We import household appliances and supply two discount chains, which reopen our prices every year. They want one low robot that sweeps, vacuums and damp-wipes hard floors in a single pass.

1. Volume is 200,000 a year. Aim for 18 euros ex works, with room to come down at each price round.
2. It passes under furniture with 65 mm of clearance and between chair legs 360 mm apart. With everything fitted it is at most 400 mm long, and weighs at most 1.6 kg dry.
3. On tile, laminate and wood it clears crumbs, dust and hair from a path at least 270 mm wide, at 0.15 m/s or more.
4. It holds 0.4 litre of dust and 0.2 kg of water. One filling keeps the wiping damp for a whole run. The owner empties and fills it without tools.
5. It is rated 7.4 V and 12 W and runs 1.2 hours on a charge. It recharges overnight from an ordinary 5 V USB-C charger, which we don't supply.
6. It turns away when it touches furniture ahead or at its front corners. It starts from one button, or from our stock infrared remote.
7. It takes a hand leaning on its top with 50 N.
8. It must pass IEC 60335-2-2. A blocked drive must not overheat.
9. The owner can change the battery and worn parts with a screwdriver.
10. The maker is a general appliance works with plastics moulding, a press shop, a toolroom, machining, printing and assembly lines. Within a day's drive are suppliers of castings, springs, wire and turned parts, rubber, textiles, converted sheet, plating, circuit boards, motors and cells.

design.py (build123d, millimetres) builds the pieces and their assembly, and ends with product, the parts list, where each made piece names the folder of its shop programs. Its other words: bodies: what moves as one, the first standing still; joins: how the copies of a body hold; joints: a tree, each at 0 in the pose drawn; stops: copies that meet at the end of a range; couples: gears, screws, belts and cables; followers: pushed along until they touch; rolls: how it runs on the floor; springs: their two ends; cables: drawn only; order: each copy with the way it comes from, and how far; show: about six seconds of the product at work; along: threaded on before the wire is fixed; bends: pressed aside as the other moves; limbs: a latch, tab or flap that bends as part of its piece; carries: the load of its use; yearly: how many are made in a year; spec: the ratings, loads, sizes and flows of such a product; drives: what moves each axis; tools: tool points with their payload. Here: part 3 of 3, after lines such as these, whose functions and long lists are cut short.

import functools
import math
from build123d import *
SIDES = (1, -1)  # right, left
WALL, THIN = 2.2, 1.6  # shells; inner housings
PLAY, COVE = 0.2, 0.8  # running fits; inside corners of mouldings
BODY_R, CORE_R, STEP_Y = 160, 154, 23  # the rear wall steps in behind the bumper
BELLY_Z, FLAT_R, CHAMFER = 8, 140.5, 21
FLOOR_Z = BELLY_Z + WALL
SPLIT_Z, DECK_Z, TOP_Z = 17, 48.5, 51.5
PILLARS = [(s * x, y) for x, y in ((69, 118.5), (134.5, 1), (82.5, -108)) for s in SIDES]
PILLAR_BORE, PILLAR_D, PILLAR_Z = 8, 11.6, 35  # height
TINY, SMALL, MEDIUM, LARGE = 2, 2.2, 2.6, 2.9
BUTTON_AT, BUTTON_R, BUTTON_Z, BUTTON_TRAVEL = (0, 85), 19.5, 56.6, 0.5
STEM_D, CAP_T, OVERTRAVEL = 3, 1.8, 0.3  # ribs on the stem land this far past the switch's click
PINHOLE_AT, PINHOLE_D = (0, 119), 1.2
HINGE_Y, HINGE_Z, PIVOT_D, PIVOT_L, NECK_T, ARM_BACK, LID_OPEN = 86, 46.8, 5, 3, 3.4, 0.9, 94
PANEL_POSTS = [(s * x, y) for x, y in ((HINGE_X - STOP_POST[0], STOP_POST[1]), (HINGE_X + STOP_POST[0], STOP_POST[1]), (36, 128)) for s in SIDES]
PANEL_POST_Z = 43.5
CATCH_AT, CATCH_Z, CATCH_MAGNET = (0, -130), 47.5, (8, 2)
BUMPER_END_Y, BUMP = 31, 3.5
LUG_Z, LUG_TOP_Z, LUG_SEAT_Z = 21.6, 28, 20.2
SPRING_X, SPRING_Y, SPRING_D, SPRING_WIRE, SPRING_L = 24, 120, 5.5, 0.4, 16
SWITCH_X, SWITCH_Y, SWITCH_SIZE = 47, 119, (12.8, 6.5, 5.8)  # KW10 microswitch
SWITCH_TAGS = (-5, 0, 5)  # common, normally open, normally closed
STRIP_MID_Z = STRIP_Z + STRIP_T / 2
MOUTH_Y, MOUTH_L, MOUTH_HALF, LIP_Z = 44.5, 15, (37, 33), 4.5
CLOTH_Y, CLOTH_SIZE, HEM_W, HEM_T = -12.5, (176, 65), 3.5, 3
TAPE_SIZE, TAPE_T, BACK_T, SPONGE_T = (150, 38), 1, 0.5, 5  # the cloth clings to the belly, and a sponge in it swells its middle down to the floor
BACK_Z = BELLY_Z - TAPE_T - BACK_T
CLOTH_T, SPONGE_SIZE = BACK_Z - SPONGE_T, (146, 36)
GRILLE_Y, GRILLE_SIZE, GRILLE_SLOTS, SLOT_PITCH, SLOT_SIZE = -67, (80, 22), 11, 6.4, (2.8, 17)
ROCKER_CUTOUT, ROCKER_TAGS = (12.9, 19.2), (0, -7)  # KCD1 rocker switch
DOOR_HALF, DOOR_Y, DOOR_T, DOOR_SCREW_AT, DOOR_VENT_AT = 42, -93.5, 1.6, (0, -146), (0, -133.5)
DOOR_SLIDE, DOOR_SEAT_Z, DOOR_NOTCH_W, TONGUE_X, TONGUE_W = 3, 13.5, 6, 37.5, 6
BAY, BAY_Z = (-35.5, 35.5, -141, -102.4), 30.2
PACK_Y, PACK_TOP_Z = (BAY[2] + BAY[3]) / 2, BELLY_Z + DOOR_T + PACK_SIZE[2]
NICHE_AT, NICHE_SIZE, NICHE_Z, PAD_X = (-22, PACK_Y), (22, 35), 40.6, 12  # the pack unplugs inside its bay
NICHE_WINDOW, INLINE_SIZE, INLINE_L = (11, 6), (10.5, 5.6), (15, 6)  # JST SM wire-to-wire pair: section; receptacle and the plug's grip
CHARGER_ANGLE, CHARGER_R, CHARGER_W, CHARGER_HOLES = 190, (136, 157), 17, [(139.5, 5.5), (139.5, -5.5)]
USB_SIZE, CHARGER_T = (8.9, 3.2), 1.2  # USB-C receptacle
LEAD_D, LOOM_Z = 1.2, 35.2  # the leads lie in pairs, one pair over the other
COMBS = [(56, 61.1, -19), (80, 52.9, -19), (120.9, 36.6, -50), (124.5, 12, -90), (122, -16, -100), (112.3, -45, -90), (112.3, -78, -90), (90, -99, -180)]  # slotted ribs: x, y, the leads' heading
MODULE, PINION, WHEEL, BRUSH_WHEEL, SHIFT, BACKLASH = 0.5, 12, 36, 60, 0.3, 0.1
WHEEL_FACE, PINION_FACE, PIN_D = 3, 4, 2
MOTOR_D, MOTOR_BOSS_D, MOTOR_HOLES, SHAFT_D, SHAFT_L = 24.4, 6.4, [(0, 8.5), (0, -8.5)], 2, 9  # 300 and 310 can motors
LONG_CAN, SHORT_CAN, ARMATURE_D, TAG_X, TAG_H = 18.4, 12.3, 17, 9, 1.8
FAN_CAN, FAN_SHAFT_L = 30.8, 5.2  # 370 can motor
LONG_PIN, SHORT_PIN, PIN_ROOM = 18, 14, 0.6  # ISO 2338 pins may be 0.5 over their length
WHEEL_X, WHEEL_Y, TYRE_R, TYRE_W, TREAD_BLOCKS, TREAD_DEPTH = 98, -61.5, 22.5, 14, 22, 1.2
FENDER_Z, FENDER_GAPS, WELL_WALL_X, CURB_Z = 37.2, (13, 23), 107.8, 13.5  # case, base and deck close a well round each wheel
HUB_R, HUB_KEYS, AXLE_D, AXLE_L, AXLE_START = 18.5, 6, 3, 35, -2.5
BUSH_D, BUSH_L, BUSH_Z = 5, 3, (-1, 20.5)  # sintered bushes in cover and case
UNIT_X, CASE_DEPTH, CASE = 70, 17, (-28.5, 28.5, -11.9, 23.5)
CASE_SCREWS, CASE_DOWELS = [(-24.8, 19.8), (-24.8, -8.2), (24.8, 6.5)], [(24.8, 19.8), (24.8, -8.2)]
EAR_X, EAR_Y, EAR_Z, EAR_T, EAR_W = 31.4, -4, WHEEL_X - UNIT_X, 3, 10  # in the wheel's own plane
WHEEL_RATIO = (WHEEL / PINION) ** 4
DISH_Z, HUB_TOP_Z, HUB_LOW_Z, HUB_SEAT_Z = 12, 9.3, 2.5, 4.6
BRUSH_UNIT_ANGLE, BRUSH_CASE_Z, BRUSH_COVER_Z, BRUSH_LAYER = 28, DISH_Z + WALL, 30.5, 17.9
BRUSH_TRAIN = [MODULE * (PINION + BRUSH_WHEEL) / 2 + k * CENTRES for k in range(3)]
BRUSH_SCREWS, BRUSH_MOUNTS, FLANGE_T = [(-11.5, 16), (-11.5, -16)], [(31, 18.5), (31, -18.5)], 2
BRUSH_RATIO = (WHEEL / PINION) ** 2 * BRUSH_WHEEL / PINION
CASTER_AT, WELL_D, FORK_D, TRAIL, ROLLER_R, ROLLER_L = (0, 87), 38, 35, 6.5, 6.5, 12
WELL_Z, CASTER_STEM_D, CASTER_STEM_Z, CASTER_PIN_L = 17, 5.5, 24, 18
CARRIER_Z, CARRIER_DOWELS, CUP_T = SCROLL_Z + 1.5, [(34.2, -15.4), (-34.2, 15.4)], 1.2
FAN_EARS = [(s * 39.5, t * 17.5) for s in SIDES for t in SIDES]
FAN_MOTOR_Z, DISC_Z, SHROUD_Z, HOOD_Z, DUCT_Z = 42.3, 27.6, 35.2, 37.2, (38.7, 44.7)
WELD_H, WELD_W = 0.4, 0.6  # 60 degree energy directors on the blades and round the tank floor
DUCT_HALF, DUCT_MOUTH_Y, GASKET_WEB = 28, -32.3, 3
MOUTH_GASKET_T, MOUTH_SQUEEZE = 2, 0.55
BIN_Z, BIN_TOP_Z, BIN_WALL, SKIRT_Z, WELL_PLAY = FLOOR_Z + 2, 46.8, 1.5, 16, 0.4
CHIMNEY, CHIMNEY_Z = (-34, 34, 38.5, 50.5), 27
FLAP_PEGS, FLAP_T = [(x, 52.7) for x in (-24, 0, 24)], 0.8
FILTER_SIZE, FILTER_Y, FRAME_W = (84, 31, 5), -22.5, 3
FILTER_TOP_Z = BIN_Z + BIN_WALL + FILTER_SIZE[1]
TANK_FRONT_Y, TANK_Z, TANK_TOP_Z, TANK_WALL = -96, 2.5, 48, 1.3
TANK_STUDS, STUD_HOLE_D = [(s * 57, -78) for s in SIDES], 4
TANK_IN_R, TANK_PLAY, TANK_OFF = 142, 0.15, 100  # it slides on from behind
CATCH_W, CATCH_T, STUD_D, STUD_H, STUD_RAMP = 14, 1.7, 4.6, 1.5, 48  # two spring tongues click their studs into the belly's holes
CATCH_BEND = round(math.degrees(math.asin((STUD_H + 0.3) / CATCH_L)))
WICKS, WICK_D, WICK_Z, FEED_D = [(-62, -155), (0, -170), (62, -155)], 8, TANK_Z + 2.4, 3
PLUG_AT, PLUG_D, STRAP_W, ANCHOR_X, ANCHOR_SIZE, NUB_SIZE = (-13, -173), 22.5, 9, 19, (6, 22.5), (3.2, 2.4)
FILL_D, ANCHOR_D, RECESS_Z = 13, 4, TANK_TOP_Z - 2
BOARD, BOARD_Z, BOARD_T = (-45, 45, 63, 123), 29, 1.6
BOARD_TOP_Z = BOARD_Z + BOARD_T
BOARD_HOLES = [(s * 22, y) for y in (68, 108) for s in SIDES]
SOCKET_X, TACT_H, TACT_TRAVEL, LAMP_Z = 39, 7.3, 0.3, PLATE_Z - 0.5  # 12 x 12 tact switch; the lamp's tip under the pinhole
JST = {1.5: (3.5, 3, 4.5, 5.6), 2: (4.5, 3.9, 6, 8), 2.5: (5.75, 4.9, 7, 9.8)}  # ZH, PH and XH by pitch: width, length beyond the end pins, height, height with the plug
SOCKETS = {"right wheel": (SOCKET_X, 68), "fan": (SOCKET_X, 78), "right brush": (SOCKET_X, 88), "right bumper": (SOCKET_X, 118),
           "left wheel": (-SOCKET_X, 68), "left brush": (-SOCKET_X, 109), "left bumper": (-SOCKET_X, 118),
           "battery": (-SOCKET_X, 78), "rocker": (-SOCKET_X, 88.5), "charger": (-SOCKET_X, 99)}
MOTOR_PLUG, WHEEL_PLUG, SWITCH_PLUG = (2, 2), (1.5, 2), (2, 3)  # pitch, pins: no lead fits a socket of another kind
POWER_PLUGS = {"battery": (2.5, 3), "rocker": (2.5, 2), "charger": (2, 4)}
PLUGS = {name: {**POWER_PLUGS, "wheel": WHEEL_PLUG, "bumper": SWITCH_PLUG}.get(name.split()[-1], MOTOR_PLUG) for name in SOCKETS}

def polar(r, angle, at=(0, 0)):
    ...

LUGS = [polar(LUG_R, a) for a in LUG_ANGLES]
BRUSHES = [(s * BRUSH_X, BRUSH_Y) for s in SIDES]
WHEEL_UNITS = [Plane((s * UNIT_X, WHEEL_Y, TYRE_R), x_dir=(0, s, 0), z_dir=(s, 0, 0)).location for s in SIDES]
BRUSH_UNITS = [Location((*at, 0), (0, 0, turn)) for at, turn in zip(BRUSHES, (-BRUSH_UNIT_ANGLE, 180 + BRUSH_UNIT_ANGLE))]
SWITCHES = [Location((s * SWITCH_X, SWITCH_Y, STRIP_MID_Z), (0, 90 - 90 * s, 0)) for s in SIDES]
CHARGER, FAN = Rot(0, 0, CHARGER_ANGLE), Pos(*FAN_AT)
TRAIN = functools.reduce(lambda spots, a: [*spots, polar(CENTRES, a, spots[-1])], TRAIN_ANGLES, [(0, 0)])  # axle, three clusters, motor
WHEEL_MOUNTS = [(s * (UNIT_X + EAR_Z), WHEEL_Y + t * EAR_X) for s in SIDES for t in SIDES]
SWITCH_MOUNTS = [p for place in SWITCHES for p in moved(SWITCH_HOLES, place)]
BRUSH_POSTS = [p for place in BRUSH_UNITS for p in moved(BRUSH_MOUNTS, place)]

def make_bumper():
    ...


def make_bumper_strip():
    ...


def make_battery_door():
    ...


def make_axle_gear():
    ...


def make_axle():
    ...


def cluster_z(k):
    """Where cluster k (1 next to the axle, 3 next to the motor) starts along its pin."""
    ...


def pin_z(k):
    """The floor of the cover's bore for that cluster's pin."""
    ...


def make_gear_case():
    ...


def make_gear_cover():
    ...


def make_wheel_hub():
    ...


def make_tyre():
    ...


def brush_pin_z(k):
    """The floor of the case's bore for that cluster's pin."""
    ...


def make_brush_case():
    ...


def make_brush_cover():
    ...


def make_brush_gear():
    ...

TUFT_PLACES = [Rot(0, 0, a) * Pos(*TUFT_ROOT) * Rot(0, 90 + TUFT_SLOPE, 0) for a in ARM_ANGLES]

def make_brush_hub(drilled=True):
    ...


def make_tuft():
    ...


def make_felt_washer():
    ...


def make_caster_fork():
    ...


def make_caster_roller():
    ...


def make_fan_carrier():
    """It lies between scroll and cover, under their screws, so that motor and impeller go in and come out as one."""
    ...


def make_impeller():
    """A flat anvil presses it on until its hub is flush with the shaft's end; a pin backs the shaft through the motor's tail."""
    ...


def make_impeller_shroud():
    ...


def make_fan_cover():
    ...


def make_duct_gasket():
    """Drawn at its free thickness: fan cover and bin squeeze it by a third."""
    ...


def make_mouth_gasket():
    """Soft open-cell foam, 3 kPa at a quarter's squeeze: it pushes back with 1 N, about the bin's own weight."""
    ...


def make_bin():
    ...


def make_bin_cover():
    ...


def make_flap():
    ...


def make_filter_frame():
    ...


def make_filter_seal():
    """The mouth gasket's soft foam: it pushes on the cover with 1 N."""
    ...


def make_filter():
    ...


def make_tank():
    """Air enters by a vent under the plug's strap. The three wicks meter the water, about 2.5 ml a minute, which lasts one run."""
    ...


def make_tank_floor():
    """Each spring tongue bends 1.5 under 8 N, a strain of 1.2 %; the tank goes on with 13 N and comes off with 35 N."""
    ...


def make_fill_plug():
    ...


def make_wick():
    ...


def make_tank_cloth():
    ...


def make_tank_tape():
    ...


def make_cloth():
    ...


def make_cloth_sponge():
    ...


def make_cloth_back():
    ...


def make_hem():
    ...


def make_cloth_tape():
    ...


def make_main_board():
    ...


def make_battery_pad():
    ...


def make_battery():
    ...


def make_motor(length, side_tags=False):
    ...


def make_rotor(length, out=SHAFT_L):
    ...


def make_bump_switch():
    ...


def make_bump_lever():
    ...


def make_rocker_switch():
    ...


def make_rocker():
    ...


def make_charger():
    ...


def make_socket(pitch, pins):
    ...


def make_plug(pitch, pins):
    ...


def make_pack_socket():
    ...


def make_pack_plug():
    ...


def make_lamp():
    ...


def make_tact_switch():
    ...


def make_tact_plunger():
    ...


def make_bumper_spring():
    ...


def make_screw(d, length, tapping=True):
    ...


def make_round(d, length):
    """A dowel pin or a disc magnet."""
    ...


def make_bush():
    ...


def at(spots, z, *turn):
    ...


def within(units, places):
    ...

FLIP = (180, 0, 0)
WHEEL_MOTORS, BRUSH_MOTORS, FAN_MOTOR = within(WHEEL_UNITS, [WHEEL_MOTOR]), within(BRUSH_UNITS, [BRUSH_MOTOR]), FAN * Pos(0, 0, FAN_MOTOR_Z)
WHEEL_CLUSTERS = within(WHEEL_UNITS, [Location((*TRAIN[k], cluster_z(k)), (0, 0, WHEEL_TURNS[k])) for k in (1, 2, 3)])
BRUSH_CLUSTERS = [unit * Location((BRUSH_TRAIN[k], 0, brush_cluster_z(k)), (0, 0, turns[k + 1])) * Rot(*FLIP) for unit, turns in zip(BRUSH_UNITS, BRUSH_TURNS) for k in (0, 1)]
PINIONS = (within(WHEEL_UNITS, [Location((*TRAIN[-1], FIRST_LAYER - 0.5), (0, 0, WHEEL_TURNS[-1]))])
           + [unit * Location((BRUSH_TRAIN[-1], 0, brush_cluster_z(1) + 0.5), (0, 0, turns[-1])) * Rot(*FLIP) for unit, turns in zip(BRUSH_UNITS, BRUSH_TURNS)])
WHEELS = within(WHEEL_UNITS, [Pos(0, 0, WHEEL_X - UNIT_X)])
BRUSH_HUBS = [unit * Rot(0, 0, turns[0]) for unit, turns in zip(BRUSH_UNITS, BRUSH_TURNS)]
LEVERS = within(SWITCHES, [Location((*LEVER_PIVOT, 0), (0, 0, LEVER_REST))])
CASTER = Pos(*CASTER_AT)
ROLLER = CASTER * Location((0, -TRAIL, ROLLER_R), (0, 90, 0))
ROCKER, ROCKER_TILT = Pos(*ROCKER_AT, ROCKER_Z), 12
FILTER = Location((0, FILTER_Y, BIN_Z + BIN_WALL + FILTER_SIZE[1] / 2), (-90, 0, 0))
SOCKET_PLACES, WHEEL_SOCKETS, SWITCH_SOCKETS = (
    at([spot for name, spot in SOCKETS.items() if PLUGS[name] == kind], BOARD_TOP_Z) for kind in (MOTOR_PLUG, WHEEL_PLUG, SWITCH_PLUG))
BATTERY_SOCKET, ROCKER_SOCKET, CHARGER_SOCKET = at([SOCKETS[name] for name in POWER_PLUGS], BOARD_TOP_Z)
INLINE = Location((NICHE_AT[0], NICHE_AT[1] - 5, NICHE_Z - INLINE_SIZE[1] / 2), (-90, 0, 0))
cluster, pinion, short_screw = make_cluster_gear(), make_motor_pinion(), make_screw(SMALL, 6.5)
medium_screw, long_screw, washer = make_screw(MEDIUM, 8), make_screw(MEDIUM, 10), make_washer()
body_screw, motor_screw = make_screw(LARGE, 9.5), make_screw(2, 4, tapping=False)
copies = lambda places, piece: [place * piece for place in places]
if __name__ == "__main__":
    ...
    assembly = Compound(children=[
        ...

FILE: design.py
        *copies(at([CATCH_AT], CATCH_Z - 0.3 - CATCH_MAGNET[1]) + at([CATCH_AT], CATCH_Z), make_round(*CATCH_MAGNET)),  # Lid magnet
        *copies(at(PILLARS, PILLAR_Z - 2, *FLIP) + at([DOOR_SCREW_AT], DOOR_SEAT_Z, *FLIP), body_screw),  # Body screw
        *copies(at(PANEL_POSTS, PANEL_POST_Z - 1.5, *FLIP), short_screw),  # Panel screw
        Location() * make_bumper(),  # Bumper-1
        Location() * make_bumper_strip(),  # Bumper strip-1
        *copies(at(LUGS, LUG_SEAT_Z, *FLIP), short_screw),  # Bumper screw
        *copies(at([(s * SPRING_X, SPRING_Y) for s in SIDES], STRIP_MID_Z, -90, 0, 0), make_bumper_spring()),  # Bumper spring
        *copies(SWITCHES, make_bump_switch()),  # Bump switch
        *copies(LEVERS, make_bump_lever()),  # Bump lever
        *copies(at(SWITCH_MOUNTS, STRIP_MID_Z + SWITCH_SIZE[2] / 2), make_screw(TINY, 10)),  # Switch screw
        *copies(WHEEL_UNITS, make_gear_case()),  # Gear case
        *copies(WHEEL_UNITS, make_gear_cover()),  # Gear cover
        *copies(within(WHEEL_UNITS, [Pos(*TRAIN[k], pin_z(k) + 0.02) for k in (1, 2, 3)]), make_round(PIN_D, LONG_PIN)),  # Long pin
        *copies(WHEEL_CLUSTERS + BRUSH_CLUSTERS, cluster),  # Cluster gear
        *copies(PINIONS, pinion),  # Motor pinion
        *copies(within(WHEEL_UNITS, [Pos(0, 0, cluster_z(0))]), make_axle_gear()),  # Axle gear
        *copies(within(WHEEL_UNITS, [Pos(0, 0, AXLE_START)]), make_axle()),  # Axle
        *copies(within(WHEEL_UNITS, [Pos(0, 0, z) for z in BUSH_Z]), make_bush()),  # Axle bush
        *copies(WHEELS, make_wheel_hub()),  # Wheel hub
        *copies(WHEELS, make_tyre()),  # Tyre
        *copies(WHEEL_MOTORS, make_motor(LONG_CAN)),  # Wheel motor
        *copies(WHEEL_MOTORS, make_rotor(LONG_CAN)),  # Wheel rotor
        *copies(within(WHEEL_UNITS, at(CASE_SCREWS, -THIN, *FLIP)) + within(BRUSH_UNITS, at(BRUSH_SCREWS, BRUSH_COVER_Z + THIN)), short_screw),  # Case screw
        *copies(at(WHEEL_MOUNTS, TYRE_R + EAR_Y + EAR_T), long_screw),  # Ear screw
        *copies(BRUSH_UNITS, make_brush_case()),  # Brush case
        *copies(BRUSH_UNITS, make_brush_cover()),  # Brush cover
        *copies(within(BRUSH_UNITS, [Pos(BRUSH_TRAIN[k], 0, brush_pin_z(k) + 0.02) for k in (0, 1)]), make_round(PIN_D, SHORT_PIN)),  # Short pin
        *copies(BRUSH_HUBS, make_brush_gear()),  # Brush gear
        *copies(BRUSH_MOTORS, make_motor(SHORT_CAN)),  # Brush motor
        *copies(BRUSH_MOTORS, make_rotor(SHORT_CAN)),  # Brush rotor
        *copies(within(WHEEL_MOTORS + BRUSH_MOTORS, at(MOTOR_HOLES, THIN)) + within([FAN_MOTOR], at(MOTOR_HOLES, CUP_T)), motor_screw),  # Motor screw
        *copies(at(BRUSH_POSTS, BRUSH_COVER_Z + THIN), long_screw),  # Unit screw
        *copies(at(BRUSHES, DISH_Z - 1.5), make_felt_washer()),  # Felt washer
        *copies(BRUSH_HUBS, make_brush_hub()),  # Brush hub
        *copies(within(BRUSH_HUBS, TUFT_PLACES), make_tuft()),  # Tuft
        *copies(at(BRUSHES, HUB_SEAT_Z, *FLIP), short_screw),  # Brush screw
        CASTER * make_caster_fork(),  # Caster fork-1
        ROLLER * make_caster_roller(),  # Caster roller-1
        ROLLER * Pos(0, 0, -CASTER_PIN_L / 2) * make_round(PIN_D, CASTER_PIN_L),  # Caster pin-1
        Location((*CASTER_AT, CASTER_STEM_Z)) * washer,  # Caster washer-1
        Location((*CASTER_AT, CASTER_STEM_Z + 0.5)) * medium_screw,  # Caster screw-1
        FAN * make_fan_carrier(),  # Fan carrier-1
        FAN_MOTOR * make_motor(FAN_CAN, side_tags=True),  # Fan motor-1
        FAN_MOTOR * make_rotor(FAN_CAN, FAN_SHAFT_L),  # Fan rotor-1
        FAN * make_impeller(),  # Impeller-1
        FAN * Pos(0, 0, SHROUD_Z + WELD_H) * make_impeller_shroud(),  # Impeller shroud-1
        FAN * make_fan_cover(),  # Fan cover-1
        *copies(within([FAN], at(FAN_EARS, CARRIER_Z + 2)), long_screw),  # Fan screw
        Location((0, DUCT_MOUTH_Y - 0.8, sum(DUCT_Z) / 2), (-90, 0, 0)) * make_duct_gasket(),  # Duct gasket-1
        Location((0, 0, BIN_Z + MOUTH_SQUEEZE - MOUTH_GASKET_T)) * make_mouth_gasket(),  # Mouth gasket-1
        Location() * make_bin(),  # Bin-1
        Location() * make_bin_cover(),  # Bin cover-1
        Location((0, 0, CHIMNEY_Z)) * make_flap(),  # Flap-1
        FILTER * make_filter_frame(),  # Filter frame-1
        FILTER * Pos(0, 0, 1) * make_filter(),  # Filter-1
        Location((0, FILTER_Y + FILTER_SIZE[2] / 2, FILTER_TOP_Z)) * make_filter_seal(),  # Filter seal-1
        Location((0, 0, BOARD_Z)) * make_main_board(),  # Main board-1
        *copies(at(BOARD_HOLES, BOARD_TOP_Z), medium_screw),  # Board screw
        *copies(SOCKET_PLACES, make_socket(*MOTOR_PLUG)),  # Socket
        *copies(SOCKET_PLACES, make_plug(*MOTOR_PLUG)),  # Plug
        *copies(WHEEL_SOCKETS, make_socket(*WHEEL_PLUG)),  # Drive socket
        *copies(WHEEL_SOCKETS, make_plug(*WHEEL_PLUG)),  # Drive plug
        *copies(SWITCH_SOCKETS, make_socket(*SWITCH_PLUG)),  # Bump socket
        *copies(SWITCH_SOCKETS, make_plug(*SWITCH_PLUG)),  # Bump plug
        BATTERY_SOCKET * make_socket(*POWER_PLUGS["battery"]),  # Supply socket-1
        BATTERY_SOCKET * make_plug(*POWER_PLUGS["battery"]),  # Supply plug-1
        ROCKER_SOCKET * make_socket(*POWER_PLUGS["rocker"]),  # Rocker socket-1
        ROCKER_SOCKET * make_plug(*POWER_PLUGS["rocker"]),  # Rocker plug-1
        CHARGER_SOCKET * make_socket(*POWER_PLUGS["charger"]),  # Charger socket-1
        CHARGER_SOCKET * make_plug(*POWER_PLUGS["charger"]),  # Charger plug-1
        INLINE * make_pack_socket(),  # Pack socket-1
        INLINE * make_pack_plug(),  # Pack plug-1
        Location((*PINHOLE_AT, BOARD_TOP_Z)) * make_lamp(),  # Lamp-1
        Location((*BUTTON_AT, BOARD_TOP_Z)) * make_tact_switch(),  # Tact switch-1
        Location((*BUTTON_AT, BOARD_TOP_Z)) * make_tact_plunger(),  # Tact plunger-1
        ROCKER * make_rocker_switch(),  # Rocker switch-1
        ROCKER * Rot(ROCKER_TILT, 0, 0) * make_rocker(),  # Rocker-1
        CHARGER * Pos(0, 0, SPLIT_Z) * make_charger(),  # Charger-1
        *copies(within([CHARGER], at(CHARGER_HOLES, SPLIT_Z + CHARGER_T)), short_screw),  # Charger screw
        Location((0, PACK_Y, BELLY_Z + DOOR_T)) * make_battery(),  # Battery-1
        Location((PAD_X, PACK_Y, BAY_Z - 3)) * make_battery_pad(),  # Battery pad-1
        Location() * make_battery_door(),  # Battery door-1
        Location((0, CLOTH_Y, BELLY_Z - TAPE_T)) * make_cloth_tape(),  # Cloth tape-1
        Location((0, CLOTH_Y, BACK_Z)) * make_cloth_back(),  # Cloth back-1
        Location((0, CLOTH_Y, CLOTH_T)) * make_cloth_sponge(),  # Cloth sponge-1
        Location((0, CLOTH_Y, 0)) * make_cloth(),  # Cloth-1
        Location((0, CLOTH_Y, BELLY_Z - HEM_T - PLAY)) * make_hem(),  # Hem-1
        Location() * make_tank(),  # Tank-1
        Location() * make_tank_floor(),  # Tank floor-1
        Location((*PLUG_AT, RECESS_Z)) * make_fill_plug(),  # Fill plug-1
        *copies(at(WICKS, WICK_Z - 3), make_wick()),  # Wick
        Location((0, 0, TANK_Z - 0.5)) * make_tank_tape(),  # Tank tape-1
        Location() * make_tank_cloth(),  # Tank cloth-1
    ])


# ---------------------------------------------------------------- product

def made(name, material, finish, **more):
    return {name: {"folder": name.lower().replace(" ", "_"), "material": material, "finish": finish, **more}}


def bought(name, what, finish=None, material=None, grams=None, **more):
    return {name: {"bought": what, **({"finish": finish, "material": material, "grams": grams} if finish else {}), **more}}


def names(piece, *numbers):
    return [f"{piece}-{n}" for n in numbers]


def point(place, *local):
    return [round(v, 3) for v in (place * Pos(*local or (0, 0, 0))).position]


def way(place):
    return [round(v, 4) for v in place.z_axis.direction]


def hinge(name, place, on="frame", axis=None, **more):
    return {"name": name, "type": "hinge", "on": on, "moves": name, "at": point(place), "axis": axis or way(place), **more}


def slide(name, start, axis, travel, back=0, **more):
    return {"name": name, "type": "slide", "on": "frame", "moves": name, "at": list(start), "axis": axis, "range": [-back, travel], **more}


def put(what, towards=None, travel=30, **more):
    return {"put": [what] if isinstance(what, str) else what, **({"from": towards, "travel": travel} if towards else {}), **more}


def group(name, *steps):
    return {"group": name, "steps": list(steps)}


def cores(starts, heading, colours, ends, *points):
    """Cores that leave a plug and run through the points to their terminals, side by side in pairs, pair over pair."""
    cables = []
    for k, (start, colour, end) in enumerate(zip(starts, colours, ends)):
        spots = [Vector(p) for p in (start, *points, end)]
        ways = [w.normalized() for w in (Vector(heading), *((b - a) / (b - a).length ** 2 + (c - b) / (c - b).length ** 2 for a, b, c in zip(spots, spots[1:], spots[2:])), spots[-1] - spots[-2])]
        lane = lambda w: w.cross(Vector(UP)).normalized() * SIDES[k % 2] * LEAD_D / 2 + Vector(UP) * (k // 2) * LEAD_D
        run = [spots[0], *(p + lane(w) for p, w in zip(spots[1:-1], ways[1:])), spots[-1]]
        cables.append({"d": LEAD_D, "finish": f"{colour} rubber", "through": [["frame", [round(v, 2) for v in p], [round(v, 3) for v in w]] for p, w in zip(run, ways)]})
    return cables


def lead(socket, colours, ends, *points):
    (x, y), (pitch, pins) = SOCKETS[socket], PLUGS[socket]
    return cores([(x, y + (k - (pins - 1) / 2) * pitch, BOARD_TOP_Z + JST[pitch][3]) for k in range(pins)], UP, colours, ends, *points)


def loom(side, layer, last=len(COMBS)):
    """The way through the combs, round the bin well and the wheel well, as far as comb number last."""
    spots = [polar(along, turn, (x, y)) for x, y, turn in COMBS[:last] for along in (-2.5, 2.5)]
    if last == len(COMBS):
        spots.insert(-2, (WELL_WALL_X + 3.5, WHEEL_Y - CASE[1] - 4))
    return [(side * x, y, LOOM_Z + layer * LEAD_D) for x, y in spots]


def tags(motor, can, crossed=False):
    """Where the red and the black core end. Red on the marked tag turns the shaft clockwise, seen from its end; crossed, the other way."""
    marked, plain = (point(motor, TAG_X, y, -can - TAG_H / 2) for y in SIDES)
    return [plain, marked] if crossed else [marked, plain]


def inline_ends(along):
    return [point(INLINE, x, 0, along) for x in (-2.5, 0, 2.5)]


UP, DOWN, ARCH_Z = [0, 0, 1], [0, 0, -1], 43
PAIR, TRIO = ("red", "black"), ("red", "white", "black")  # plus, thermistor, minus
HANDS = ("right", "left")
GLOSS, BRUSHED, BLACK, WHITE, SMOKE = "#1b1d26 plastic", "#252a31 plastic", "#232325 plastic", "#ecebe4 plastic", "#6f5f58 plastic"
MOTOR_THREADS = [{"male": False, "d": 2, "pitch": 0.4, "from": [x, y, 0], "to": [x, y, -3.5]} for x, y in MOTOR_HOLES]
WHEEL_TYPE, BRUSH_TYPE = "DC motor 310, 7.4 V 1.1 W 7000 rpm, knurled shaft", "DC motor 300, 7.4 V 0.8 W 7000 rpm, knurled shaft"
FAN_TYPE = "DC motor 370, carbon brushes, 7.4 V 8 W 13000 rpm, side tags, knurled shaft"  # 4.6 mN m an ampere

bodies, joints, couples, drives, joins, unit_steps = {"frame": ["Base-1"]}, [], [], [], [], []
for k, (hand, side) in enumerate(zip(HANDS, SIDES)):
    n, outward, inward = k + 1, [side, 0, 0], [-side, 0, 0]
    wheel_gears, brush_gears = names("Cluster gear", *range(3 * k + 1, 3 * k + 4)), names("Cluster gear", 2 * k + 7, 2 * k + 8)
    tufts = names("Tuft", *range(3 * k + 1, 3 * k + 4))
    for unit, axis, output, carried, gears, places, pinion, motor, first in (
            ("wheel", outward, f"Axle gear-{n}", [f"Axle-{n}", f"Wheel hub-{n}", f"Tyre-{n}"], wheel_gears, [WHEELS[k], *WHEEL_CLUSTERS[3 * k:3 * k + 3], PINIONS[k]], f"Motor pinion-{n}", "Wheel", WHEEL),
            ("brush", UP, f"Brush gear-{n}", [f"Brush hub-{n}", f"Brush screw-{n}", *tufts], brush_gears, [BRUSH_UNITS[k] * Pos(0, 0, BRUSH_LAYER), *BRUSH_CLUSTERS[2 * k:2 * k + 2], PINIONS[k + 2]], f"Motor pinion-{n + 2}", "Brush", BRUSH_WHEEL)):
        train = [f"{hand} {unit}", *(f"{hand} {unit} gear {j + 1}" for j in range(len(gears))), f"{hand} {unit} rotor"]
        wheels = [output, *gears, pinion]
        bodies |= dict(zip(train, [[output, *carried], *([g] for g in gears), [pinion, f"{motor} rotor-{n}"]]))
        joints += [hinge(name, place, axis=axis) for name, place in zip(train, places)]
        couples += [{"follows": train[j + 1], "drive": train[j], "ratio": -(WHEEL if j else first) / PINION, "between": [wheels[j + 1], wheels[j]]} for j in range(len(train) - 1)]
        joins.append([pinion, f"{motor} rotor-{n}", "press"])
    drives += [{"joint": f"{hand} wheel", "by": [f"Wheel motor-{n}", f"Wheel rotor-{n}"], "rated": 0.04, "peak": 0.08, "speed": round(7000 * 6 / WHEEL_RATIO)},
               {"joint": f"{hand} brush", "by": [f"Brush motor-{n}", f"Brush rotor-{n}"], "rated": 0.02, "peak": 0.05, "speed": round(7000 * 6 / BRUSH_RATIO)}]
    bodies[f"{hand} lever"] = [f"Bump lever-{n}"]
    joints.append(hinge(f"{hand} lever", LEVERS[k], range=[-20, 0]))
    joins += [[f"Axle gear-{n}", f"Axle-{n}", "press"], [f"Wheel hub-{n}", f"Axle-{n}", "press"], [f"Tyre-{n}", f"Wheel hub-{n}", "press"],
              [f"Axle bush-{2 * n - 1}", f"Gear cover-{n}", "press"], [f"Axle bush-{2 * n}", f"Gear case-{n}", "press"],
              [f"Felt washer-{n}", "Base-1", "glue"], *([tuft, f"Brush hub-{n}", "press"] for tuft in tufts)]  # each tuft is anchored by a wire staple
    unit_steps += [
        group(f"{hand} wheel unit",
              put(f"Gear case-{n}"), put(f"Axle bush-{2 * n}", outward), put(names("Long pin", *range(3 * k + 1, 3 * k + 4)), inward),
              group(f"{hand} axle", put(f"Axle gear-{n}"), put(f"Axle-{n}", inward, 40)), put(f"@{hand} axle", inward, 40),
              *(put(gear, inward) for gear in wheel_gears),
              group(f"{hand} wheel motor", put(f"Gear cover-{n}"), put(f"Axle bush-{2 * n - 1}", outward), put([f"Wheel motor-{n}", f"Wheel rotor-{n}"], inward),
                    put(names("Motor screw", 2 * k + 1, 2 * k + 2), outward), put(f"Motor pinion-{n}", outward)),
              put(f"@{hand} wheel motor", inward), put(names("Case screw", *range(3 * k + 1, 3 * k + 4)), inward),
              group(f"{hand} road wheel", put(f"Wheel hub-{n}"), put(f"Tyre-{n}", outward)), put(f"@{hand} road wheel", outward)),
        put(f"@{hand} wheel unit", UP, 50), put(names("Ear screw", 2 * k + 1, 2 * k + 2), UP, 40),
        group(f"{hand} brush unit",
              put(f"Brush case-{n}"), put(names("Short pin", 2 * k + 1, 2 * k + 2), UP), put(f"Brush gear-{n}", UP), *(put(gear, UP) for gear in brush_gears),
              group(f"{hand} brush motor", put(f"Brush cover-{n}"), put([f"Brush motor-{n}", f"Brush rotor-{n}"], UP),
                    put(names("Motor screw", 2 * k + 5, 2 * k + 6), DOWN), put(f"Motor pinion-{n + 2}", DOWN)),
              put(f"@{hand} brush motor", UP), put(names("Case screw", 2 * k + 7, 2 * k + 8), UP)),
        put(f"@{hand} brush unit", UP, 40), put(names("Unit screw", 2 * k + 1, 2 * k + 2), UP), put(f"Felt washer-{n}", DOWN),
        group(f"{hand} side brush", put(f"Brush hub-{n}"), *(put(tuft, way(BRUSH_HUBS[k] * place), 20) for tuft, place in zip(tufts, TUFT_PLACES)))]
CONNECTORS = [*((f"Socket-{n + 1}", f"Plug-{n + 1}") for n in range(len(SOCKET_PLACES))), *((f"{use} socket-{n}", f"{use} plug-{n}") for use in ("Drive", "Bump") for n in (1, 2)),
              *((f"{use} socket-1", f"{use} plug-1") for use in ("Supply", "Rocker", "Charger"))]
CATCHES = {f"{hand} catch": CATCH_BEND for hand in HANDS}

product = {
    "name": "Sweeping, vacuuming and mopping robot",
    "yearly": 200000,
    "pieces": {
        **made("Base", "ABS", BLACK), **made("Upper shell", "ABS", GLOSS), **made("Front panel", "ABS", BRUSHED), **made("Lid", "ABS", BRUSHED),
        **made("Bezel", "PC", GLOSS), **made("Button", "ABS", "chrome"), **made("Button spring", "stainless steel 304", "stainless steel"),
        **made("Bumper", "ABS", GLOSS), **made("Bumper strip", "ABS", BLACK), **made("Bumper spring", "stainless steel 304", "stainless steel"),
        **made("Battery door", "ABS", BLACK), **made("Battery pad", "foam", "dark grey foam"),
        **made("Gear case", "ABS", BLACK), **made("Gear cover", "ABS", BLACK), **made("Axle", "cold-heading steel C10C", "nickel"),
        **made("Cluster gear", "acetal (POM)", WHITE), **made("Motor pinion", "acetal (POM)", WHITE), **made("Axle gear", "acetal (POM)", WHITE),
        **made("Wheel hub", "ABS", BLACK), **made("Tyre", "TPE", "#2c2c2e rubber"),
        **made("Brush case", "ABS", BLACK), **made("Brush cover", "ABS", BLACK), **made("Brush gear", "acetal (POM)", WHITE),
        **made("Brush hub", "PP", "#f7c114 plastic"), **made("Felt washer", "felt", "dark grey felt"),
        **made("Caster fork", "acetal (POM)", BLACK), **made("Caster roller", "acetal (POM)", BLACK),
        **made("Fan carrier", "ABS", WHITE), **made("Impeller", "ABS", WHITE), **made("Impeller shroud", "ABS", WHITE), **made("Fan cover", "ABS", BLACK),
        **made("Duct gasket", "foam", "dark grey foam"), **made("Mouth gasket", "foam", "dark grey foam"), **made("Filter seal", "foam", "dark grey foam"),
        **made("Bin", "ABS", "clear"), **made("Bin cover", "ABS", "clear"), **made("Flap", "silicone", "grey rubber"), **made("Filter frame", "ABS", WHITE),
        **made("Tank", "ABS", SMOKE), **made("Tank floor", "ABS", SMOKE), **made("Fill plug", "silicone", "#151515 rubber"),
        **made("Wick", "felt", "white felt"), **made("Tank tape", "fabric", "black fabric"), **made("Tank cloth", "fabric", "#63cfe3 fabric"), **made("Cloth", "fabric", "#63cfe3 fabric"),
        **made("Cloth sponge", "foam", "white foam"), **made("Cloth back", "fabric", "white fabric"), **made("Main board", "FR4", "green"),
        **bought("Wheel motor", WHEEL_TYPE, "zinc steel", "steel", 21, threads=MOTOR_THREADS), **bought("Wheel rotor", WHEEL_TYPE, "steel", "steel", 10),
        **bought("Brush motor", BRUSH_TYPE, "zinc steel", "steel", 17, threads=MOTOR_THREADS), **bought("Brush rotor", BRUSH_TYPE, "steel", "steel", 5),
        **bought("Fan motor", FAN_TYPE, "zinc steel", "steel", 33, threads=MOTOR_THREADS), **bought("Fan rotor", FAN_TYPE, "steel", "steel", 18),
        **bought("Battery", "lithium-ion battery pack, 2 x 18650, 7.4 V 2600 mAh, with protection board, 3 A self-resetting fuse and thermistor", "#2a62c4 plastic", "PVC", 95),
        **bought("Charger", "USB-C boost charger module, 5 V 1.5 A to 8.4 V, with thermistor input", "#1d4f9c plastic", "FR4", 3),
        **bought("Rocker switch", "rocker switch KCD1, 6 A", BLACK, "PA6", 3), **bought("Rocker", "rocker switch KCD1, 6 A", "#e0382e plastic", "PA6", 1),
        **bought("Bump switch", "lever microswitch KW10, 1 A", BLACK, "PA6", 0.7), **bought("Bump lever", "lever microswitch KW10, 1 A", "stainless steel", "stainless steel 304", 0.1),
        **bought("Tact switch", "tact switch 12 x 12 x 7.3, 50 mA", BLACK, "PA6", 0.8), **bought("Tact plunger", "tact switch 12 x 12 x 7.3, 50 mA", BLACK, "PA6", 0.2),
        **bought("Socket", "JST B2B-PH-K header, 2 A", WHITE, "PA6", 0.2), **bought("Plug", "JST PHR-2 plug, 2 A", WHITE, "PA6", 0.2),
        **bought("Drive socket", "JST B2B-ZR header, 1 A", WHITE, "PA6", 0.1), **bought("Drive plug", "JST ZHR-2 plug, 1 A", WHITE, "PA6", 0.1),
        **bought("Bump socket", "JST B3B-PH-K header, 2 A", WHITE, "PA6", 0.25), **bought("Bump plug", "JST PHR-3 plug, 2 A", WHITE, "PA6", 0.25),
        **bought("Supply socket", "JST B3B-XH-A header, 3 A", WHITE, "PA6", 0.4), **bought("Supply plug", "JST XHP-3 plug, 3 A", WHITE, "PA6", 0.4),
        **bought("Rocker socket", "JST B2B-XH-A header, 3 A", WHITE, "PA6", 0.3), **bought("Rocker plug", "JST XHP-2 plug, 3 A", WHITE, "PA6", 0.3),
        **bought("Charger socket", "JST B4B-PH-K header, 2 A", WHITE, "PA6", 0.3), **bought("Charger plug", "JST PHR-4 plug, 2 A", WHITE, "PA6", 0.3),
        **bought("Pack socket", "JST SMR-03V wire-to-wire receptacle, 3 A", BLACK, "PA6", 0.7), **bought("Pack plug", "JST SMP-03V wire-to-wire plug, 3 A", BLACK, "PA6", 0.6),
        **bought("Lamp", "blue 3 mm LED, 20 mA, on a 13 mm nylon spacer", "#9cc4ff plastic", "PA6", 0.3),
        **bought("Tuft", "nylon bristle tuft 3.2 x 61", "#141416 plastic", "PA6", 0.45, flexible=True),
        **bought("Filter", "pleated filter paper 80 x 27 x 4", "white paper", "paper", 1.5),
        **bought("Cloth tape", "self-adhesive hook tape 38 x 150", "black fabric", "fabric", 2),
        **bought("Hem", "polyester overlock thread", "#bfe9f2 fabric", "fabric", 1),
        **bought("Axle bush", "sintered bronze bush ISO 2795 3 x 5 x 3", "bronze", "sintered bronze", 0.25),
        **bought("Lid magnet", "MAGNET 8x2"),
        **bought("Long pin", "ISO2338 2x18"), **bought("Short pin", "ISO2338 2x14"), **bought("Caster pin", "ISO2338 2x18"), **bought("Caster washer", "ISO7089 M3"),
        **bought("Body screw", "TAPPING 2.9x9.5"), **bought("Motor screw", "ISO7045 M2x4"),  # with a nylon locking patch
        **bought("Switch screw", "TAPPING 2x10"),
        **{f"{use} screw": {"bought": "TAPPING 2.6x10"} for use in ("Unit", "Ear", "Fan")},
        **{f"{use} screw": {"bought": "TAPPING 2.6x8"} for use in ("Caster", "Board")},
        **{f"{use} screw": {"bought": "TAPPING 2.2x6.5"} for use in ("Panel", "Bumper", "Case", "Brush", "Charger")},
    },
    "bodies": {
        **bodies,
        "fan": ["Impeller-1", "Impeller shroud-1", "Fan rotor-1"],
        "caster": ["Caster fork-1", "Caster pin-1", "Caster washer-1", "Caster screw-1"], "roller": ["Caster roller-1"],
        "bumper": ["Bumper-1", "Bumper strip-1", *names("Bumper screw", 1, 2, 3, 4)],
        "lid": ["Lid-1", "Lid magnet-2"], "button": ["Button-1"], "plunger": ["Tact plunger-1"], "rocker": ["Rocker-1"],
        "bin": ["Bin-1", "Bin cover-1", "Flap-1", "Filter frame-1", "Filter-1", "Filter seal-1"],
        "tank": ["Tank-1", "Tank floor-1", "Fill plug-1", "Tank tape-1", "Tank cloth-1", *names("Wick", 1, 2, 3)],
    },

    "joins": [
        *joins,
        ["Bezel-1", "Upper shell-1", "snap"], ["Rocker switch-1", "Base-1", "snap"], ["Caster pin-1", "Caster fork-1", "snap"],
        ["Lid magnet-1", "Upper shell-1", "glue"], ["Lid magnet-2", "Lid-1", "glue"],
        ["Impeller-1", "Fan rotor-1", "press"],
        ["Impeller shroud-1", "Impeller-1", "weld"], ["Tank floor-1", "Tank-1", "weld"],  # ultrasonic; shroud and tank are drawn on their unmelted energy directors, and sink 0.4 in the weld
        ["Duct gasket-1", "Fan cover-1", "glue"], ["Mouth gasket-1", "Base-1", "glue"], ["Battery pad-1", "Base-1", "glue"],
        ["Bin cover-1", "Bin-1", "snap"], ["Flap-1", "Bin-1", "press"], ["Filter-1", "Filter frame-1", "glue"], ["Filter seal-1", "Filter frame-1", "glue"],
        ["Tact switch-1", "Main board-1", "solder"], ["Lamp-1", "Main board-1", "solder"], *([socket, "Main board-1", "solder"] for socket, _ in CONNECTORS),  # by legs through the board
        ["Pack socket-1", "Base-1", "snap"],  # it pulls out of its jaws on its slack lead, to be unplugged outside the bay
        *([plug, socket, "press"] for socket, plug in (*CONNECTORS, ("Pack socket-1", "Pack plug-1"))),  # held by their contacts and a lock
        ["Cloth tape-1", "Base-1", "glue"], ["Tank tape-1", "Tank floor-1", "glue"],
        ["Cloth sponge-1", "Cloth back-1", "glue"], ["Cloth-1", "Cloth back-1", "sew"], ["Hem-1", "Cloth-1", "sew"],
        ["Cloth back-1", "Cloth tape-1", "sew"], ["Tank cloth-1", "Tank tape-1", "sew"],  # both cloths cling to hooks and peel off for washing
        ["Fill plug-1", "Tank-1", "press"], *([f"Wick-{n}", "Tank floor-1", "press"] for n in (1, 2, 3)),
    ],
    "joints": [
        *joints,
        hinge("fan", FAN_MOTOR), hinge("caster", CASTER * Pos(0, 0, WELL_Z)), hinge("roller", ROLLER, on="caster"),
        hinge("lid", Pos(0, HINGE_Y, HINGE_Z), axis=[-1, 0, 0], range=[0, LID_OPEN], holds_by="hand"),  # magnets keep it shut; open, it leans on its stop
        hinge("rocker", ROCKER, axis=[-1, 0, 0], range=[0, 2 * ROCKER_TILT], holds_by=["Rocker-1", "Rocker switch-1"]),
        slide("bumper", (0, PILLARS[0][1], STRIP_MID_Z), [0, -1, 0], BUMP),  # a hit from the side also yaws it by 1.5 degrees in its slots
        slide("button", (*BUTTON_AT, DECK_Z), DOWN, BUTTON_TRAVEL),
        slide("plunger", (*BUTTON_AT, BOARD_TOP_Z + 3), DOWN, TACT_TRAVEL),
        slide("bin", (0, 10, BIN_Z), UP, 45, comes_out=True, holds_by="hand", after={"lid": LID_OPEN}),
        # The tank clips on firmly, and is pulled off backward for filling
        slide("tank", (0, TANK_STUDS[0][1], BELLY_Z), [0, -1, 0], TANK_OFF, comes_out=True, holds_by=["Tank floor-1", "Base-1"], after=CATCHES),
    ],
    "stops": [
        {"joint": "lid", "at": 0, "between": ["Lid-1", "Upper shell-1"]}, {"joint": "lid", "at": LID_OPEN, "between": ["Lid-1", "Front panel-1"]},
        {"joint": "bumper", "at": 0, "between": ["Bumper strip-1", "Base-1"]}, {"joint": "bumper", "at": BUMP, "between": ["Bumper strip-1", "Base-1"]},
        {"joint": "button", "at": 0, "between": ["Button-1", "Bezel-1"]}, {"joint": "button", "at": BUTTON_TRAVEL, "between": ["Button-1", "Tact plunger-1"]},
        {"joint": "bin", "at": 0, "between": ["Bin-1", "Base-1"]},
        {"joint": "tank", "at": 0, "between": ["Tank-1", "Base-1"]},
    ],
    "couples": couples,
    "followers": [*({"joint": f"{hand} lever", "between": [f"Bump lever-{n}", "Bumper strip-1"], "toward": 1} for n, hand in enumerate(HANDS, 1)),
                  {"joint": "plunger", "between": ["Tact plunger-1", "Button-1"], "toward": -1}],
    "drives": [*drives, {"joint": "fan", "by": ["Fan motor-1", "Fan rotor-1"], "rated": 0.004, "peak": 0.006, "speed": 13000 * 6}],
    "tools": [{"on": "Tank-1", "at": [0, -BODY_R, TANK_TOP_Z / 2], "payload_kg": 0.2}],  # the water
    "carries": [{"on": ["Tank-1"], "newtons": 2}, {"on": ["Bin-1"], "newtons": 1}],  # water, dust
    "rolls": {"along": [0, 1, 0], "wheels": [["right wheel", "Tyre-1"], ["left wheel", "Tyre-2"], ["roller", "Caster roller-1"]]},
    "springs": [*({"copy": f"Bumper spring-{n}", "from": ["frame", [s * SPRING_X, SPRING_Y, STRIP_MID_Z]], "to": ["bumper", [s * SPRING_X, SPRING_Y + SPRING_L, STRIP_MID_Z]]} for n, s in enumerate(SIDES, 1)),
                {"copy": "Button spring-1", "from": ["frame", [*BUTTON_AT, DECK_Z]], "to": ["button", [*BUTTON_AT, BUTTON_Z - CAP_T]]}],
    "limbs": [{"name": "flap", "of": "Flap-1", "box": [[-40, CHIMNEY[2] - 3, -1], [40, CHIMNEY[3], 2]], "at": [0, CHIMNEY[3], CHIMNEY_Z + FLAP_T], "axis": [-1, 0, 0], "range": [0, 70]},
              *({"name": name, "of": "Tank floor-1", "box": [[x - CATCH_W, TANK_FRONT_Y + 0.5, 0], [x + CATCH_W, y + CATCH_W, FLOOR_Z]],
                 "at": [x, TANK_FRONT_Y, TANK_Z + CATCH_T / 2], "axis": [-1, 0, 0], "range": [0, CATCH_BEND]} for name, (x, y) in zip(CATCHES, TANK_STUDS))],
    "bends": [[tuft, "Caster roller-1"] for tuft in names("Tuft", *range(1, 7))],  # the bristles' tips flick past the roller
    # Rails
    #   BAT: battery pack, 7.4 V (6 to 8.4), fused in the pack, then through a 2.5 A self-resetting fuse and the rocker, on 3 A plugs and 22 AWG;
    #     1.65 A running, and 2.95 A for half a second at most with all five motors at their limits.
    #   5 V: regulator on the main board, 50 mA, for controller, receiver, lamp and buzzer.
    #   Charge: USB-C 5 V 1.5 A, boosted to 8.4 V 0.7 A, straight onto BAT ahead of the rocker. The charger reads the pack's thermistor through
    #     the white cores; its fourth core tells the controller that USB is there, and it then won't drive.
    # Loads and inputs, each on a twin lead (26 AWG) with a JST plug: ZH for the wheels, PH for brushes and fan, PH of three poles for the switches.
    # The controller reads three shunts, holds each group to its peak by its pulse width, and switches a stalled one off after half a second.
    # It ends each run at 1.2 hours.
    #   Wheel motors, 0.15 A, 0.4 A peak: one bridge each of the TB6612, a 0.33 ohm shunt and a 0.5 A self-resetting fuse, leads "right wheel" and "left wheel".
    #   Brush motors, 0.1 A, 0.3 A peak: one low-side MOSFET and a 0.47 ohm shunt for both, leads "right brush" and "left brush".
    #     The right motor's cores are crossed at its tags, so the brushes counter-rotate: seen from above, through three meshes,
    #     the left one turns clockwise and the right one anticlockwise, and both sweep their front tips in toward the mouth.
    #   Fan motor, 1.1 A, 1.5 A peak: its own low-side MOSFET and a 0.1 ohm shunt, lead "fan".
    #     Its cores are crossed too, yellow on the plain tag: seen from above the impeller turns anticlockwise, the way its scroll widens.
    #   Bump switches: one controller input each, leads "right bumper" and "left bumper".
    #   The button stops the motors through the controller; the rocker cuts all drives. No brakes or encoders.
    "cables": [
        *lead("right wheel", PAIR, tags(WHEEL_MOTORS[0], LONG_CAN), (44, 66.5, ARCH_Z), *loom(1, 1), (58, -97, 32), (48.5, -91, 28.5)),
        *lead("fan", ("yellow", "black"), [point(FAN_MOTOR, MOTOR_D / 2 + 1.5, y, 1.4 - FAN_CAN) for y in reversed(SIDES)], (44, 76, ARCH_Z), (47.5, 69, 38), *loom(1, 0),
              (60, -96, 26), (47, -83, 16), (46, -72, 16), (41.5, -66.3, 18), (37, -66, 18), (30, -66, 17.5), (21, -66, 13.5)),
        *lead("right brush", PAIR, tags(BRUSH_MOTORS[0], SHORT_CAN, crossed=True), (43, 85, 44.5), (46, 75, 45), (54, 68, 45), (66, 66, 45), (88, 66, 45)),
        *lead("left wheel", PAIR, tags(WHEEL_MOTORS[1], LONG_CAN), (-44, 66.5, ARCH_Z), *loom(-1, 5), (-56, -96.5, 36), (-46.5, -86, 33), (-46.5, -54, 30)),
        # A bight of the battery's lead lies behind the left wheel, and follows when its connector is drawn out of the bay
        *lead("battery", TRIO, inline_ends(INLINE_L[0]), (-43.5, 76, 43.6), (-47.5, 69, 40.5), *loom(-1, 3),
              (-72, -104, 38), (-64, -124, 36), (-50, -126, 38), (-42, -106, 42), (-31, -99, 44), (NICHE_AT[0], -104, 43.6), (NICHE_AT[0], -108, 39.5)),
        # The pack's own lead lies in a loop on top of it
        *cores(inline_ends(-INLINE_L[1]), [0, -1, 0], TRIO, [(NICHE_AT[0] + x, PACK_Y - 6, PACK_TOP_Z + LEAD_D / 2) for x in (-1.5, 0, 1.5)],
               *[(NICHE_AT[0] + x, PACK_Y + y, PACK_TOP_Z + z) for x, y, z in ((1, -15, 6), (6, -11, 2.5), (7, 4, 2.5), (0, 12, 2.5), (-7, 4, 2.5))]),
        *lead("rocker", ("red", "red"), [point(ROCKER, 0, y, 16.5) for y in ROCKER_TAGS], (-43.5, 86.5, 43.8), (-47.5, 79, 38.5), (-48.5, 68, 37.6), *loom(-1, 2, 4), (-120, -4, 36), (-107, -14, 31)),
        *lead("charger", ("red", "black", "white", "blue"), [point(CHARGER, CHARGER_R[0] + 1, y, SPLIT_Z + CHARGER_T + LEAD_D / 2) for y in (2.1, 0.7, -0.7, -2.1)],
              (-43.5, 97, 42), (-47.5, 90, 36), (-48.5, 68, LOOM_Z), *loom(-1, 0, 5), (-123, -25, 31), (-128, -25, 22)),
        *lead("left brush", PAIR, tags(BRUSH_MOTORS[1], SHORT_CAN), (-42, 106, 44.5), (-45, 92, 45), (-46, 75, 45), (-54, 68, 45), (-66, 66, 45), (-88, 66, 45)),
        *(core for hand, s, place in zip(HANDS, SIDES, SWITCHES) for core in lead(
            f"{hand} bumper", ("green", "black"), [point(place, x, -SWITCH_SIZE[1] / 2 - 3, 0) for x in SWITCH_TAGS[:2]],
            (s * 44.5, 115, ARCH_Z), (s * 51, 107, 38), (s * 50, 101, 27), (s * 45.5, 104.5, 19.5))),
    ],
    "order": [
        put("Base-1"), put("Mouth gasket-1", UP), put("Battery pad-1", DOWN),
        put(["Rocker switch-1", "Rocker-1"], DOWN),
        group("caster", put("Caster fork-1"), group("roller", put("Caster roller-1"), put("Caster pin-1", [1, 0, 0])), put("@roller", DOWN, 20)),
        put("@caster", DOWN), put("Caster washer-1", UP), put("Caster screw-1", UP),
        put("Charger-1", UP), put(names("Charger screw", 1, 2), UP),
        *unit_steps,
        group("fan unit", put("Fan carrier-1"), put(["Fan motor-1", "Fan rotor-1"], DOWN, 40), put(names("Motor screw", 9, 10), UP),
              group("impeller", put("Impeller-1"), put("Impeller shroud-1", UP)), put("@impeller", UP)),
        put("@fan unit", UP, 40),
        group("fan cover", put("Fan cover-1"), put("Duct gasket-1", [0, 1, 0])), put("@fan cover", UP), put(names("Fan screw", 1, 2, 3, 4), UP),
        *(put([f"Bump switch-{n}", f"Bump lever-{n}"], UP) for n in (1, 2)), put(names("Switch screw", 1, 2, 3, 4), UP),
        group("strip", put("Bumper strip-1"), put(names("Bumper spring", 1, 2), [0, -1, 0], 20)), put("@strip", UP),
        group("board", put("Main board-1"), put([socket for socket, _ in CONNECTORS], UP), put(["Tact switch-1", "Tact plunger-1"], UP), put("Lamp-1", UP)),
        put("@board", UP), put(names("Board screw", 1, 2, 3, 4), UP), put([plug for _, plug in CONNECTORS], UP),
        group("bin", put("Bin-1"), put("Flap-1", UP),
              group("filter", put("Filter frame-1"), put("Filter-1", [0, 1, 0]), put("Filter seal-1", UP)), put("@filter", UP, 40), put("Bin cover-1", UP)),
        group("top", put("Upper shell-1"), put("@bin", UP, 50), put("Lid magnet-1", UP), put("Button spring-1", UP), put("Button-1", UP), put("Bezel-1", UP),
              group("lid", put("Lid-1"), put("Lid magnet-2", DOWN)), put("@lid", UP), put("Front panel-1", UP), put(names("Panel screw", *range(1, 7)), DOWN)),
        put("@top", UP, 50), put(names("Body screw", *range(1, 7)), DOWN, 45),
        put("Bumper-1", [0, 1, 0], 140), put(names("Bumper screw", 1, 2, 3, 4), DOWN),
        group("pack connector", put("Pack socket-1"), put("Pack plug-1", [0, -1, 0], 10)), put("@pack connector", DOWN, 40),
        put("Battery-1", DOWN), put("Battery door-1", path=[[0, -DOOR_SLIDE, 0], [0, 0, -25]]), put("Body screw-7", DOWN),
        *(step for n, hand in enumerate(HANDS, 1) for step in (put(f"@{hand} side brush", DOWN), put(f"Brush screw-{n}", DOWN))),
        put("Cloth tape-1", DOWN),
        group("cloth", put("Cloth back-1"), put("Cloth sponge-1", DOWN), put("Cloth-1", DOWN), put("Hem-1", in_place="threaded")), put("@cloth", DOWN),
        group("tank", put("Tank-1"), put("Tank floor-1", DOWN), put("Fill plug-1", UP),
              put(names("Wick", 1, 2, 3), DOWN), put("Tank tape-1", DOWN), put("Tank cloth-1", DOWN)),
        put("@tank", [0, -1, 0], 100),
    ],
    "show": [
        {"move": {"button": BUTTON_TRAVEL}, "seconds": 0.3}, {"move": {"button": 0}, "seconds": 0.2},
        {"move": {"roll": 300, "right brush": 1400, "left brush": -1400, "fan": 7200, "flap": 60}, "seconds": 1.8, "steady": True},
        {"move": {"bumper": BUMP}, "seconds": 0.2},
        {"move": {"roll": 150, "bumper": 0, "caster": 180, "right brush": 2160, "left brush": -2160, "fan": 10800}, "seconds": 1},
        {"move": {"flap": 0, "lid": LID_OPEN, **CATCHES}, "seconds": 1}, {"move": {"bin": 45, "tank": TANK_OFF / 2}, "seconds": 0.7},
        {"move": {"bin": 0, "tank": 0}, "seconds": 0.6}, {"move": {"lid": 0, **dict.fromkeys(CATCHES, 0)}, "seconds": 0.7},
    ],
    "spec": {
        "size": [320, 354, 55], "grams": 1400,
        "volts": 7.4, "watts": 12, "run_hours": 1.2,
        "flows": [{"of": "air", "in": [0, MOUTH_Y, LIP_Z + 1], "out": [0, GRILLE_Y, BELLY_Z + 2], "open": {"flap": 70}, "bore": 2}],
    },
}
